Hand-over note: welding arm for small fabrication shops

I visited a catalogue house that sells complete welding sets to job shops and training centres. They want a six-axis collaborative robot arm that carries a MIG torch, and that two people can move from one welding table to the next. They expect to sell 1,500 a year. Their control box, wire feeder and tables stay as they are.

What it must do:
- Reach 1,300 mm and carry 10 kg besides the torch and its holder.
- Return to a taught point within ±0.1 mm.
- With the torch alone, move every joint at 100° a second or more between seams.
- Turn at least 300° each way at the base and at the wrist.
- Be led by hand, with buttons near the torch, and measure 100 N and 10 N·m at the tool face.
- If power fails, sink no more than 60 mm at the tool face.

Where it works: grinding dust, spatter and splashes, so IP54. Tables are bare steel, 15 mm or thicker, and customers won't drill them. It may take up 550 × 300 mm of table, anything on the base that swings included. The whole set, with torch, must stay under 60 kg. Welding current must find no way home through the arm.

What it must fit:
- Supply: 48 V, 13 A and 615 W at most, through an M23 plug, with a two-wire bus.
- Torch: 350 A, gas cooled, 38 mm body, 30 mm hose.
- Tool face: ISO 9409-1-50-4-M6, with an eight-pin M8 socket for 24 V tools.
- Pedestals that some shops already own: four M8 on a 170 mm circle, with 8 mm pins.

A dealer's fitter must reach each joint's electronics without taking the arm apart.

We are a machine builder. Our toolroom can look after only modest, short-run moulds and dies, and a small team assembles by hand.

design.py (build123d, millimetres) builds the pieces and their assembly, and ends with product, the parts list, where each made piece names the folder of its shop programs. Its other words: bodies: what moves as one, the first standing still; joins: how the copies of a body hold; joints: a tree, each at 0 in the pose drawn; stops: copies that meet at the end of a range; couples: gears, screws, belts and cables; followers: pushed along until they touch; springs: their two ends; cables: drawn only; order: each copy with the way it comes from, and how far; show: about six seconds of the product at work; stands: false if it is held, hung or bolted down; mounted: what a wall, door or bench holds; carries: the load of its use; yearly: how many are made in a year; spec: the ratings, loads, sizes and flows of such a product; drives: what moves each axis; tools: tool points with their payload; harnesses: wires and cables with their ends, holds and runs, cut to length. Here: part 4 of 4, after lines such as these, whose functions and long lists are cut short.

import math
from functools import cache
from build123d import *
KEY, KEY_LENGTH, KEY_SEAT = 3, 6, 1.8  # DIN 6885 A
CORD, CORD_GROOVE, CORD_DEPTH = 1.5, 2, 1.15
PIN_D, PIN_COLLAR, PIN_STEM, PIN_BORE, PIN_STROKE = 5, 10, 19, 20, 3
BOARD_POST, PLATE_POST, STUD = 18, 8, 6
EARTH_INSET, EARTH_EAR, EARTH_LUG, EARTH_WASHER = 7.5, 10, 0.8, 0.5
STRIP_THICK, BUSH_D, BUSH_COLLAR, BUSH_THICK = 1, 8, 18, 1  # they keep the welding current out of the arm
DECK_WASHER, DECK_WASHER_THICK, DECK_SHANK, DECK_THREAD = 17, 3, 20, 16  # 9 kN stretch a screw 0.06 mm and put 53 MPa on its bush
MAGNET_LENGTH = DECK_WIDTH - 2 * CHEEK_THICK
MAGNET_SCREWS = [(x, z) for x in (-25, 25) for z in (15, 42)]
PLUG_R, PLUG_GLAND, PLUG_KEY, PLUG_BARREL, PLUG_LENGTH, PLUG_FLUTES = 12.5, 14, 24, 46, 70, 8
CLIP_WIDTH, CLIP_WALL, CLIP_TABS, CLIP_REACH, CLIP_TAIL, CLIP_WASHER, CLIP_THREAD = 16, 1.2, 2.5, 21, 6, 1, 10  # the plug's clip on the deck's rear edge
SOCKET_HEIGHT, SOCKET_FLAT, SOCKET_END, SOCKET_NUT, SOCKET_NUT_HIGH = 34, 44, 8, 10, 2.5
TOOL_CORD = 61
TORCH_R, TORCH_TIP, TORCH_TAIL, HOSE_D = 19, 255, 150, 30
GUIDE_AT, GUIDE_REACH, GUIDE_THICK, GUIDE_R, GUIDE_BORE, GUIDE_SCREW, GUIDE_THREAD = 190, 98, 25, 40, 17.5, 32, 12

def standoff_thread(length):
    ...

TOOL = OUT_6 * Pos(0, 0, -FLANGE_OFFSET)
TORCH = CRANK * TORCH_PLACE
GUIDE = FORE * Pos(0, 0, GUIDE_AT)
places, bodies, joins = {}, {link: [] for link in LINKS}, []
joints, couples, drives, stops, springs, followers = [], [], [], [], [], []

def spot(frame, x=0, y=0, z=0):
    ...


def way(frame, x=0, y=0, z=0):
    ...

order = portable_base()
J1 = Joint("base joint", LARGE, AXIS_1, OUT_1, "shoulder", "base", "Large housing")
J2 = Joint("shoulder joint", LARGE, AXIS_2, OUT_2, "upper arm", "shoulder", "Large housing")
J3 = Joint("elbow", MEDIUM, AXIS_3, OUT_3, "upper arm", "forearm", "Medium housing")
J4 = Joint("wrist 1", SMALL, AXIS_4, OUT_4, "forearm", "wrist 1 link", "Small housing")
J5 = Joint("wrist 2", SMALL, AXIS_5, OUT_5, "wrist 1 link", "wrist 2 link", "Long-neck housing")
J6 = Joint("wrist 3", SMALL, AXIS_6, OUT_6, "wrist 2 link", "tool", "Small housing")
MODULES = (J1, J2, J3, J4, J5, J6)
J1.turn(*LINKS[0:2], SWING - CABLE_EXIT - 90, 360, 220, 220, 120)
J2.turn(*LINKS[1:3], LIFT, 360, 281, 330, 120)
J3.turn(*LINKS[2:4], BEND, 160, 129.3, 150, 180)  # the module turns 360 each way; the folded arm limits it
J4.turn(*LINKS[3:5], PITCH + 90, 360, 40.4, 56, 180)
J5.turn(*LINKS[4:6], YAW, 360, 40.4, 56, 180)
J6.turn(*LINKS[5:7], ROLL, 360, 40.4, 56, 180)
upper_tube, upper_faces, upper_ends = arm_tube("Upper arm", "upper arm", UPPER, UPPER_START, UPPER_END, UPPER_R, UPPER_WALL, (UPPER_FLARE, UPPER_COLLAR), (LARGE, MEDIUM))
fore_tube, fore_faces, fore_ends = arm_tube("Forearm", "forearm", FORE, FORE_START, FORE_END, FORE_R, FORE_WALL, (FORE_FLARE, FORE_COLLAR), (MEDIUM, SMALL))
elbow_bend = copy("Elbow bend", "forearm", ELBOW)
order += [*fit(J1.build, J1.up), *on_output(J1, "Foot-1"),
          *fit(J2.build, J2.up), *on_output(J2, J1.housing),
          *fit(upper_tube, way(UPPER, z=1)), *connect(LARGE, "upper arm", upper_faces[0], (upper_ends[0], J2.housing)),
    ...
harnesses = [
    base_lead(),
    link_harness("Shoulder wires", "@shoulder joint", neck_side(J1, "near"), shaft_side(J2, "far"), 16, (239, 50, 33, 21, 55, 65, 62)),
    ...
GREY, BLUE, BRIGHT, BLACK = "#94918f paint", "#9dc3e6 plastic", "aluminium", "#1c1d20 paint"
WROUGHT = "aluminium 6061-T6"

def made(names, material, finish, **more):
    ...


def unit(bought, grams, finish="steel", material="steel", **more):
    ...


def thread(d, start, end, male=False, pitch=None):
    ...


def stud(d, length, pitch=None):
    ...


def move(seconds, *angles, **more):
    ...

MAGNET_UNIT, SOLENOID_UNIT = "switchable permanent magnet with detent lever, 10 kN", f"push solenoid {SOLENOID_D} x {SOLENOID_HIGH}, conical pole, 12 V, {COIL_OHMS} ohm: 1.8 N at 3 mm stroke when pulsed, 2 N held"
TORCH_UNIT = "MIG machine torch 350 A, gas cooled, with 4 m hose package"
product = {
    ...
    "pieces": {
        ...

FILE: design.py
        **made(["Foot", "Upper arm tube", "Upper arm flare", "Upper arm collar", "Forearm tube", "Forearm flare", "Forearm collar", "Tool housing", "Tool flange",
                "Torch spacer", "Holder plate", "Torch crank", "Torch collar"], WROUGHT, BRIGHT),
        **made(["Teach ring", "Base deck", "Base cheek"], WROUGHT, BLACK),
        **made(["Sensor flexure"], "aluminium 7075-T6", BRIGHT),
        **made(["Brake pin", "Large brake spacer"], "alloy steel 42CrMo4", "steel"),
        **made(["Torch insulator"], "phenolic laminate", "#b9b6ae plastic"),
        **made(["Base strip"], "phenolic laminate", "black plastic"),
        "Deck bush": unit(f"insulating shoulder washer M6 x {BUSH_COLLAR}, glass-epoxy", 0.6, "green plastic", "FR4"),
        "Deck washer": unit(f"thick washer DIN 7349 6.4 x {DECK_WASHER} x {DECK_WASHER_THICK}", 4.6, "blackened steel"),
        **made(["Hose guide", "Guide cap"], "acetal (POM)", "black plastic"),
        **made(["Tool board"], "FR4", "green plastic"),
        **made(["Brake spring"], "spring steel", "steel"),
        "Brake solenoid": unit(SOLENOID_UNIT, 20), "Solenoid plunger": unit(SOLENOID_UNIT, 3.4),
        "Parallel key": unit(f"parallel key DIN 6885 A {KEY} x {KEY} x {KEY_LENGTH}", 0.4),
        "Encoder reader": unit("magnetic encoder reader iC-MU, DFN16", 0.1, "black plastic", "plastic"),
        "Strain gauge": unit("strain gauge rosette, two full bridges of 1000 ohm, compensated for aluminium", 0.1, "#c98a2b plastic", "plastic"),
        **{f"Standoff {length}": unit(f"hexagon standoff M3 x {length}, male-female", round(length / 6, 1), "zinc steel", threads=[stud(3, STUD), thread(3, (0, 0, length), (0, 0, length - standoff_thread(length)))])
           for length in (8, 10, 15, 18, 20, 25)},
        "Wrist screw": unit("countersunk Torx screw ISO 14581 M4x10", 1, threads=[thread(4, (0, 0, -2.3), (0, 0, -10), True)]),
        **{name: {"bought": standard} for name, standard in {
            "Clamp screw": "ISO4762 M5x16", "Solenoid screw": "ISO4762 M3x6", "Board screw": "ISO7380 M3x6", "Foot bolt": "ISO4762 M8x25",
            "Deck screw": "ISO4762 M6x45", "Tool screw": "ISO4762 M6x20", "Tool washer": "ISO7089 M6", "Sensor hub screw": "ISO4762 M4x16",
            "Earth screw": "ISO4762 M4x6", "Holder screw": "ISO4762 M6x25", "Encoder set screw": "ISO4026 M2x6", "Sensor dowel": "ISO2338 4x10", "Holder dowel": "ISO2338 4x10",
            "Clinch nut": "CLINCH M3", "Clip screw": "ISO4762 M5x12", "Clip washer": "ISO7089 M5",
            "Sensor rim screw": "ISO4762 M3x16", "Joint dowel": "ISO2338 5x10", "Foot dowel": "ISO2338 8x16", "Tool dowel": "ISO2338 6x12", "Tool O-ring": f"ORING {TOOL_CORD:g}x{CORD}"}.items()},
        **{name: {"bought": standard, "finish": "zinc steel"} for name, standard in {"Lid screw": "ISO7380 M3x8", "Magnet screw": "ISO7380 M8x25", "Guide screw": "ISO4762 M5x16"}.items()},
        "Lug screw": unit("pan head screw M3 x 6 with captive toothed washer", 0.7, "zinc steel", threads=[stud(3, STUD - EARTH_WASHER)]),
        "Plug clip": unit(f"nylon P-clip {2 * PLUG_R:g} x {CLIP_WIDTH}", 2.5, "black plastic", "PA6", flexible=True),
        "Earth washer": unit("toothed lock washer DIN 6798 A 4.3", 0.2, "zinc steel"),
        "Base gland": unit("EMC cable gland M20 x 1.5", 35, "chrome", "brass", threads=[stud(20, 6, 1.5)]),
        "Teach gland": unit("cable gland M12 x 1", 8, "chrome", "brass", threads=[stud(12, 6, 1)]),
        "Base connector": unit("M23 cable plug, 6 poles, 28 A", 120, "chrome", "brass"),
        "Tool socket": unit("M8 panel socket, 8 poles, positionable, with leads", 5, "chrome", "brass", threads=[thread(8, (0, 0, SOCKET_END), (0, 0, -SOCKET_END), True, 1)]),
        "Socket nut": unit(f"sealing lock nut M8 x 1, {SOCKET_NUT} across flats", 0.8, "chrome", "brass", threads=[thread(8, (0, 0, 0), (0, 0, SOCKET_NUT_HIGH), pitch=1)]),
        "Tool plug": unit("M8 angled plug, 8 poles", 8, "black plastic", "plastic", threads=[thread(8, (0, 0, 3), (0, 0, 8), pitch=1)]),
        "Teach button": unit("push button M12, 24 V, normally open", 6, "stainless steel", threads=[stud(12, 10, 1)]),
        "Torch body": unit(TORCH_UNIT, 450, "black plastic", "plastic"), "Torch neck": unit(TORCH_UNIT, 280, "steel", "copper"), "Torch nozzle": unit(TORCH_UNIT, 100, "copper", "copper"),
        "Guide strap": unit("worm-drive hose clip 90-110 x 16", 45, "stainless steel", flexible=True),
        "Switchable magnet": unit(MAGNET_UNIT, 5200, "blackened steel", threads=[thread(8, (x, side * MAGNET_LENGTH / 2, z), (x, side * (MAGNET_LENGTH / 2 - 16), z))
                                                                               for x, z in MAGNET_SCREWS for side in (1, -1)]),
        "Magnet cap": unit(MAGNET_UNIT, 450, "#d9c21e paint", "aluminium"), "Magnet lever": unit(MAGNET_UNIT, 150, "blackened steel"),
    },
    "bodies": bodies, "joins": joins, "joints": joints, "couples": couples, "drives": drives, "stops": stops, "springs": springs, "followers": followers, "order": order,
    "tools": [{"on": "Tool flange-1", "at": spot(TOOL), "payload_kg": 10}],
    "carries": [{"on": ["Tool flange-1"], "newtons": 100}],
    "harnesses": harnesses,
    # Supply: 48 V, 13 A at most, from the control box through the base connector; it and the RS-485 bus go from board to board (J1 and J3 on the shaft's side, J2 and J4 on the neck's).
    # As far as the elbow, wires and plugs bear the 13 A. Wrists and tool hang on a fuse of 6.3 A on the elbow's board, and the controller keeps their sum under 5 A.
    # Earth: a core of the base lead ends at a screw in the foot. From a second screw a wire as thick as the supply's, or thicker, goes from housing to housing, through no plug or track:
    # each end has a ring lug and a screw of its own on the bare wire plate, which the steel standoffs join to the casting. Foot to tool housing is under 0.1 ohm.
    # The shell thus screens the twisted bus. The box watches the earth's current, and cuts supply and arc if a chafed wire or the welding circuit touches the shell.
    # Each drive board makes 12 V (0.3 A, and 0.85 A while the brake pulls in) for its gate drivers and brake, and from it 5 V and twice 3.3 V for its two channels and both encoder readers, which sit on it.
    # Motor: three leads to J5 of its own board, 14, 10 or 3 A. Brake: two leads to J6, 0.67 A to pull in and 0.3 A to hold; without power the spring sets it.
    # The tool board makes 24 V (0.5 A) for the tool socket and the teach buttons, and 3.3 V for the strain gauges.
    # Fuse, current limit and braking absorber are in the control box, and the stop button on its pendant: the box slows the arm, then cuts the 48 V, which sets all brakes:
    # under 37 V each board's 12 V stop, whatever its processors do.
    # The hose package brings wire, gas and welding current. It is part of the bought torch and is dressed for each job; its first part is drawn, without its inside or mass
    "cables": [{"d": HOSE_D, "finish": "black rubber", "through": [
        ["tool", spot(TORCH, z=TORCH_TAIL), way(TORCH, z=1)], ["forearm", [-560, -612, 665], [0.55, 0.08, 0.83]], ["forearm", spot(GUIDE, x=GUIDE_REACH), way(GUIDE, z=-1)],
        ["upper arm", [-250, -330, 848], [1, 0.05, -0.18]], ["shoulder", [-10, -130, 625], [0.42, 0.5, -0.75]], ["base", [195, 190, 110], [0.25, 0.4, -0.88]],
        ["base", [400, 290, HOSE_D / 2], [1, 0.15, 0]]]}],
    "show": [move(0.6, 6.6, 10.5, -17.2, -7.6, -0.2, -6.6, steady=True), move(0.6, 14.8, 19.5, -30.8, -13.2, -0.3, -14.9, steady=True),
             move(0.9, 58, 27, -20, 12, 25, -79), move(0.8, 90.6, 29.4, -45.9, -19.3, 13.6, -70.3),
             move(0.6, 82.9, 18.1, -31.3, -16.8, 13.4, -62.6, steady=True), move(0.6, 77.3, 6.6, -13.8, -11.5, 13.3, -56.9, steady=True),
             move(1.1, 20, 8, 13, 32, -16, -8), move(0.8, 0, 0, 0, 0, 0, 0), {"move": {f"{joint.name} solenoid": PIN_STROKE for joint in MODULES}, "seconds": 0.3}],
    # The magnets must be switched on, on steel 15 mm thick or more, before the arm is unfolded.
    "stands": False, "mounted": ["Switchable magnet-1", "Switchable magnet-2"],
    "spec": {"grams": 51500, "volts": 48, "watts": 615, "ip": 54, "mates": [["Tool flange-1", "PCD 50"], ["Foot-1", "PCD 170"]]},
}
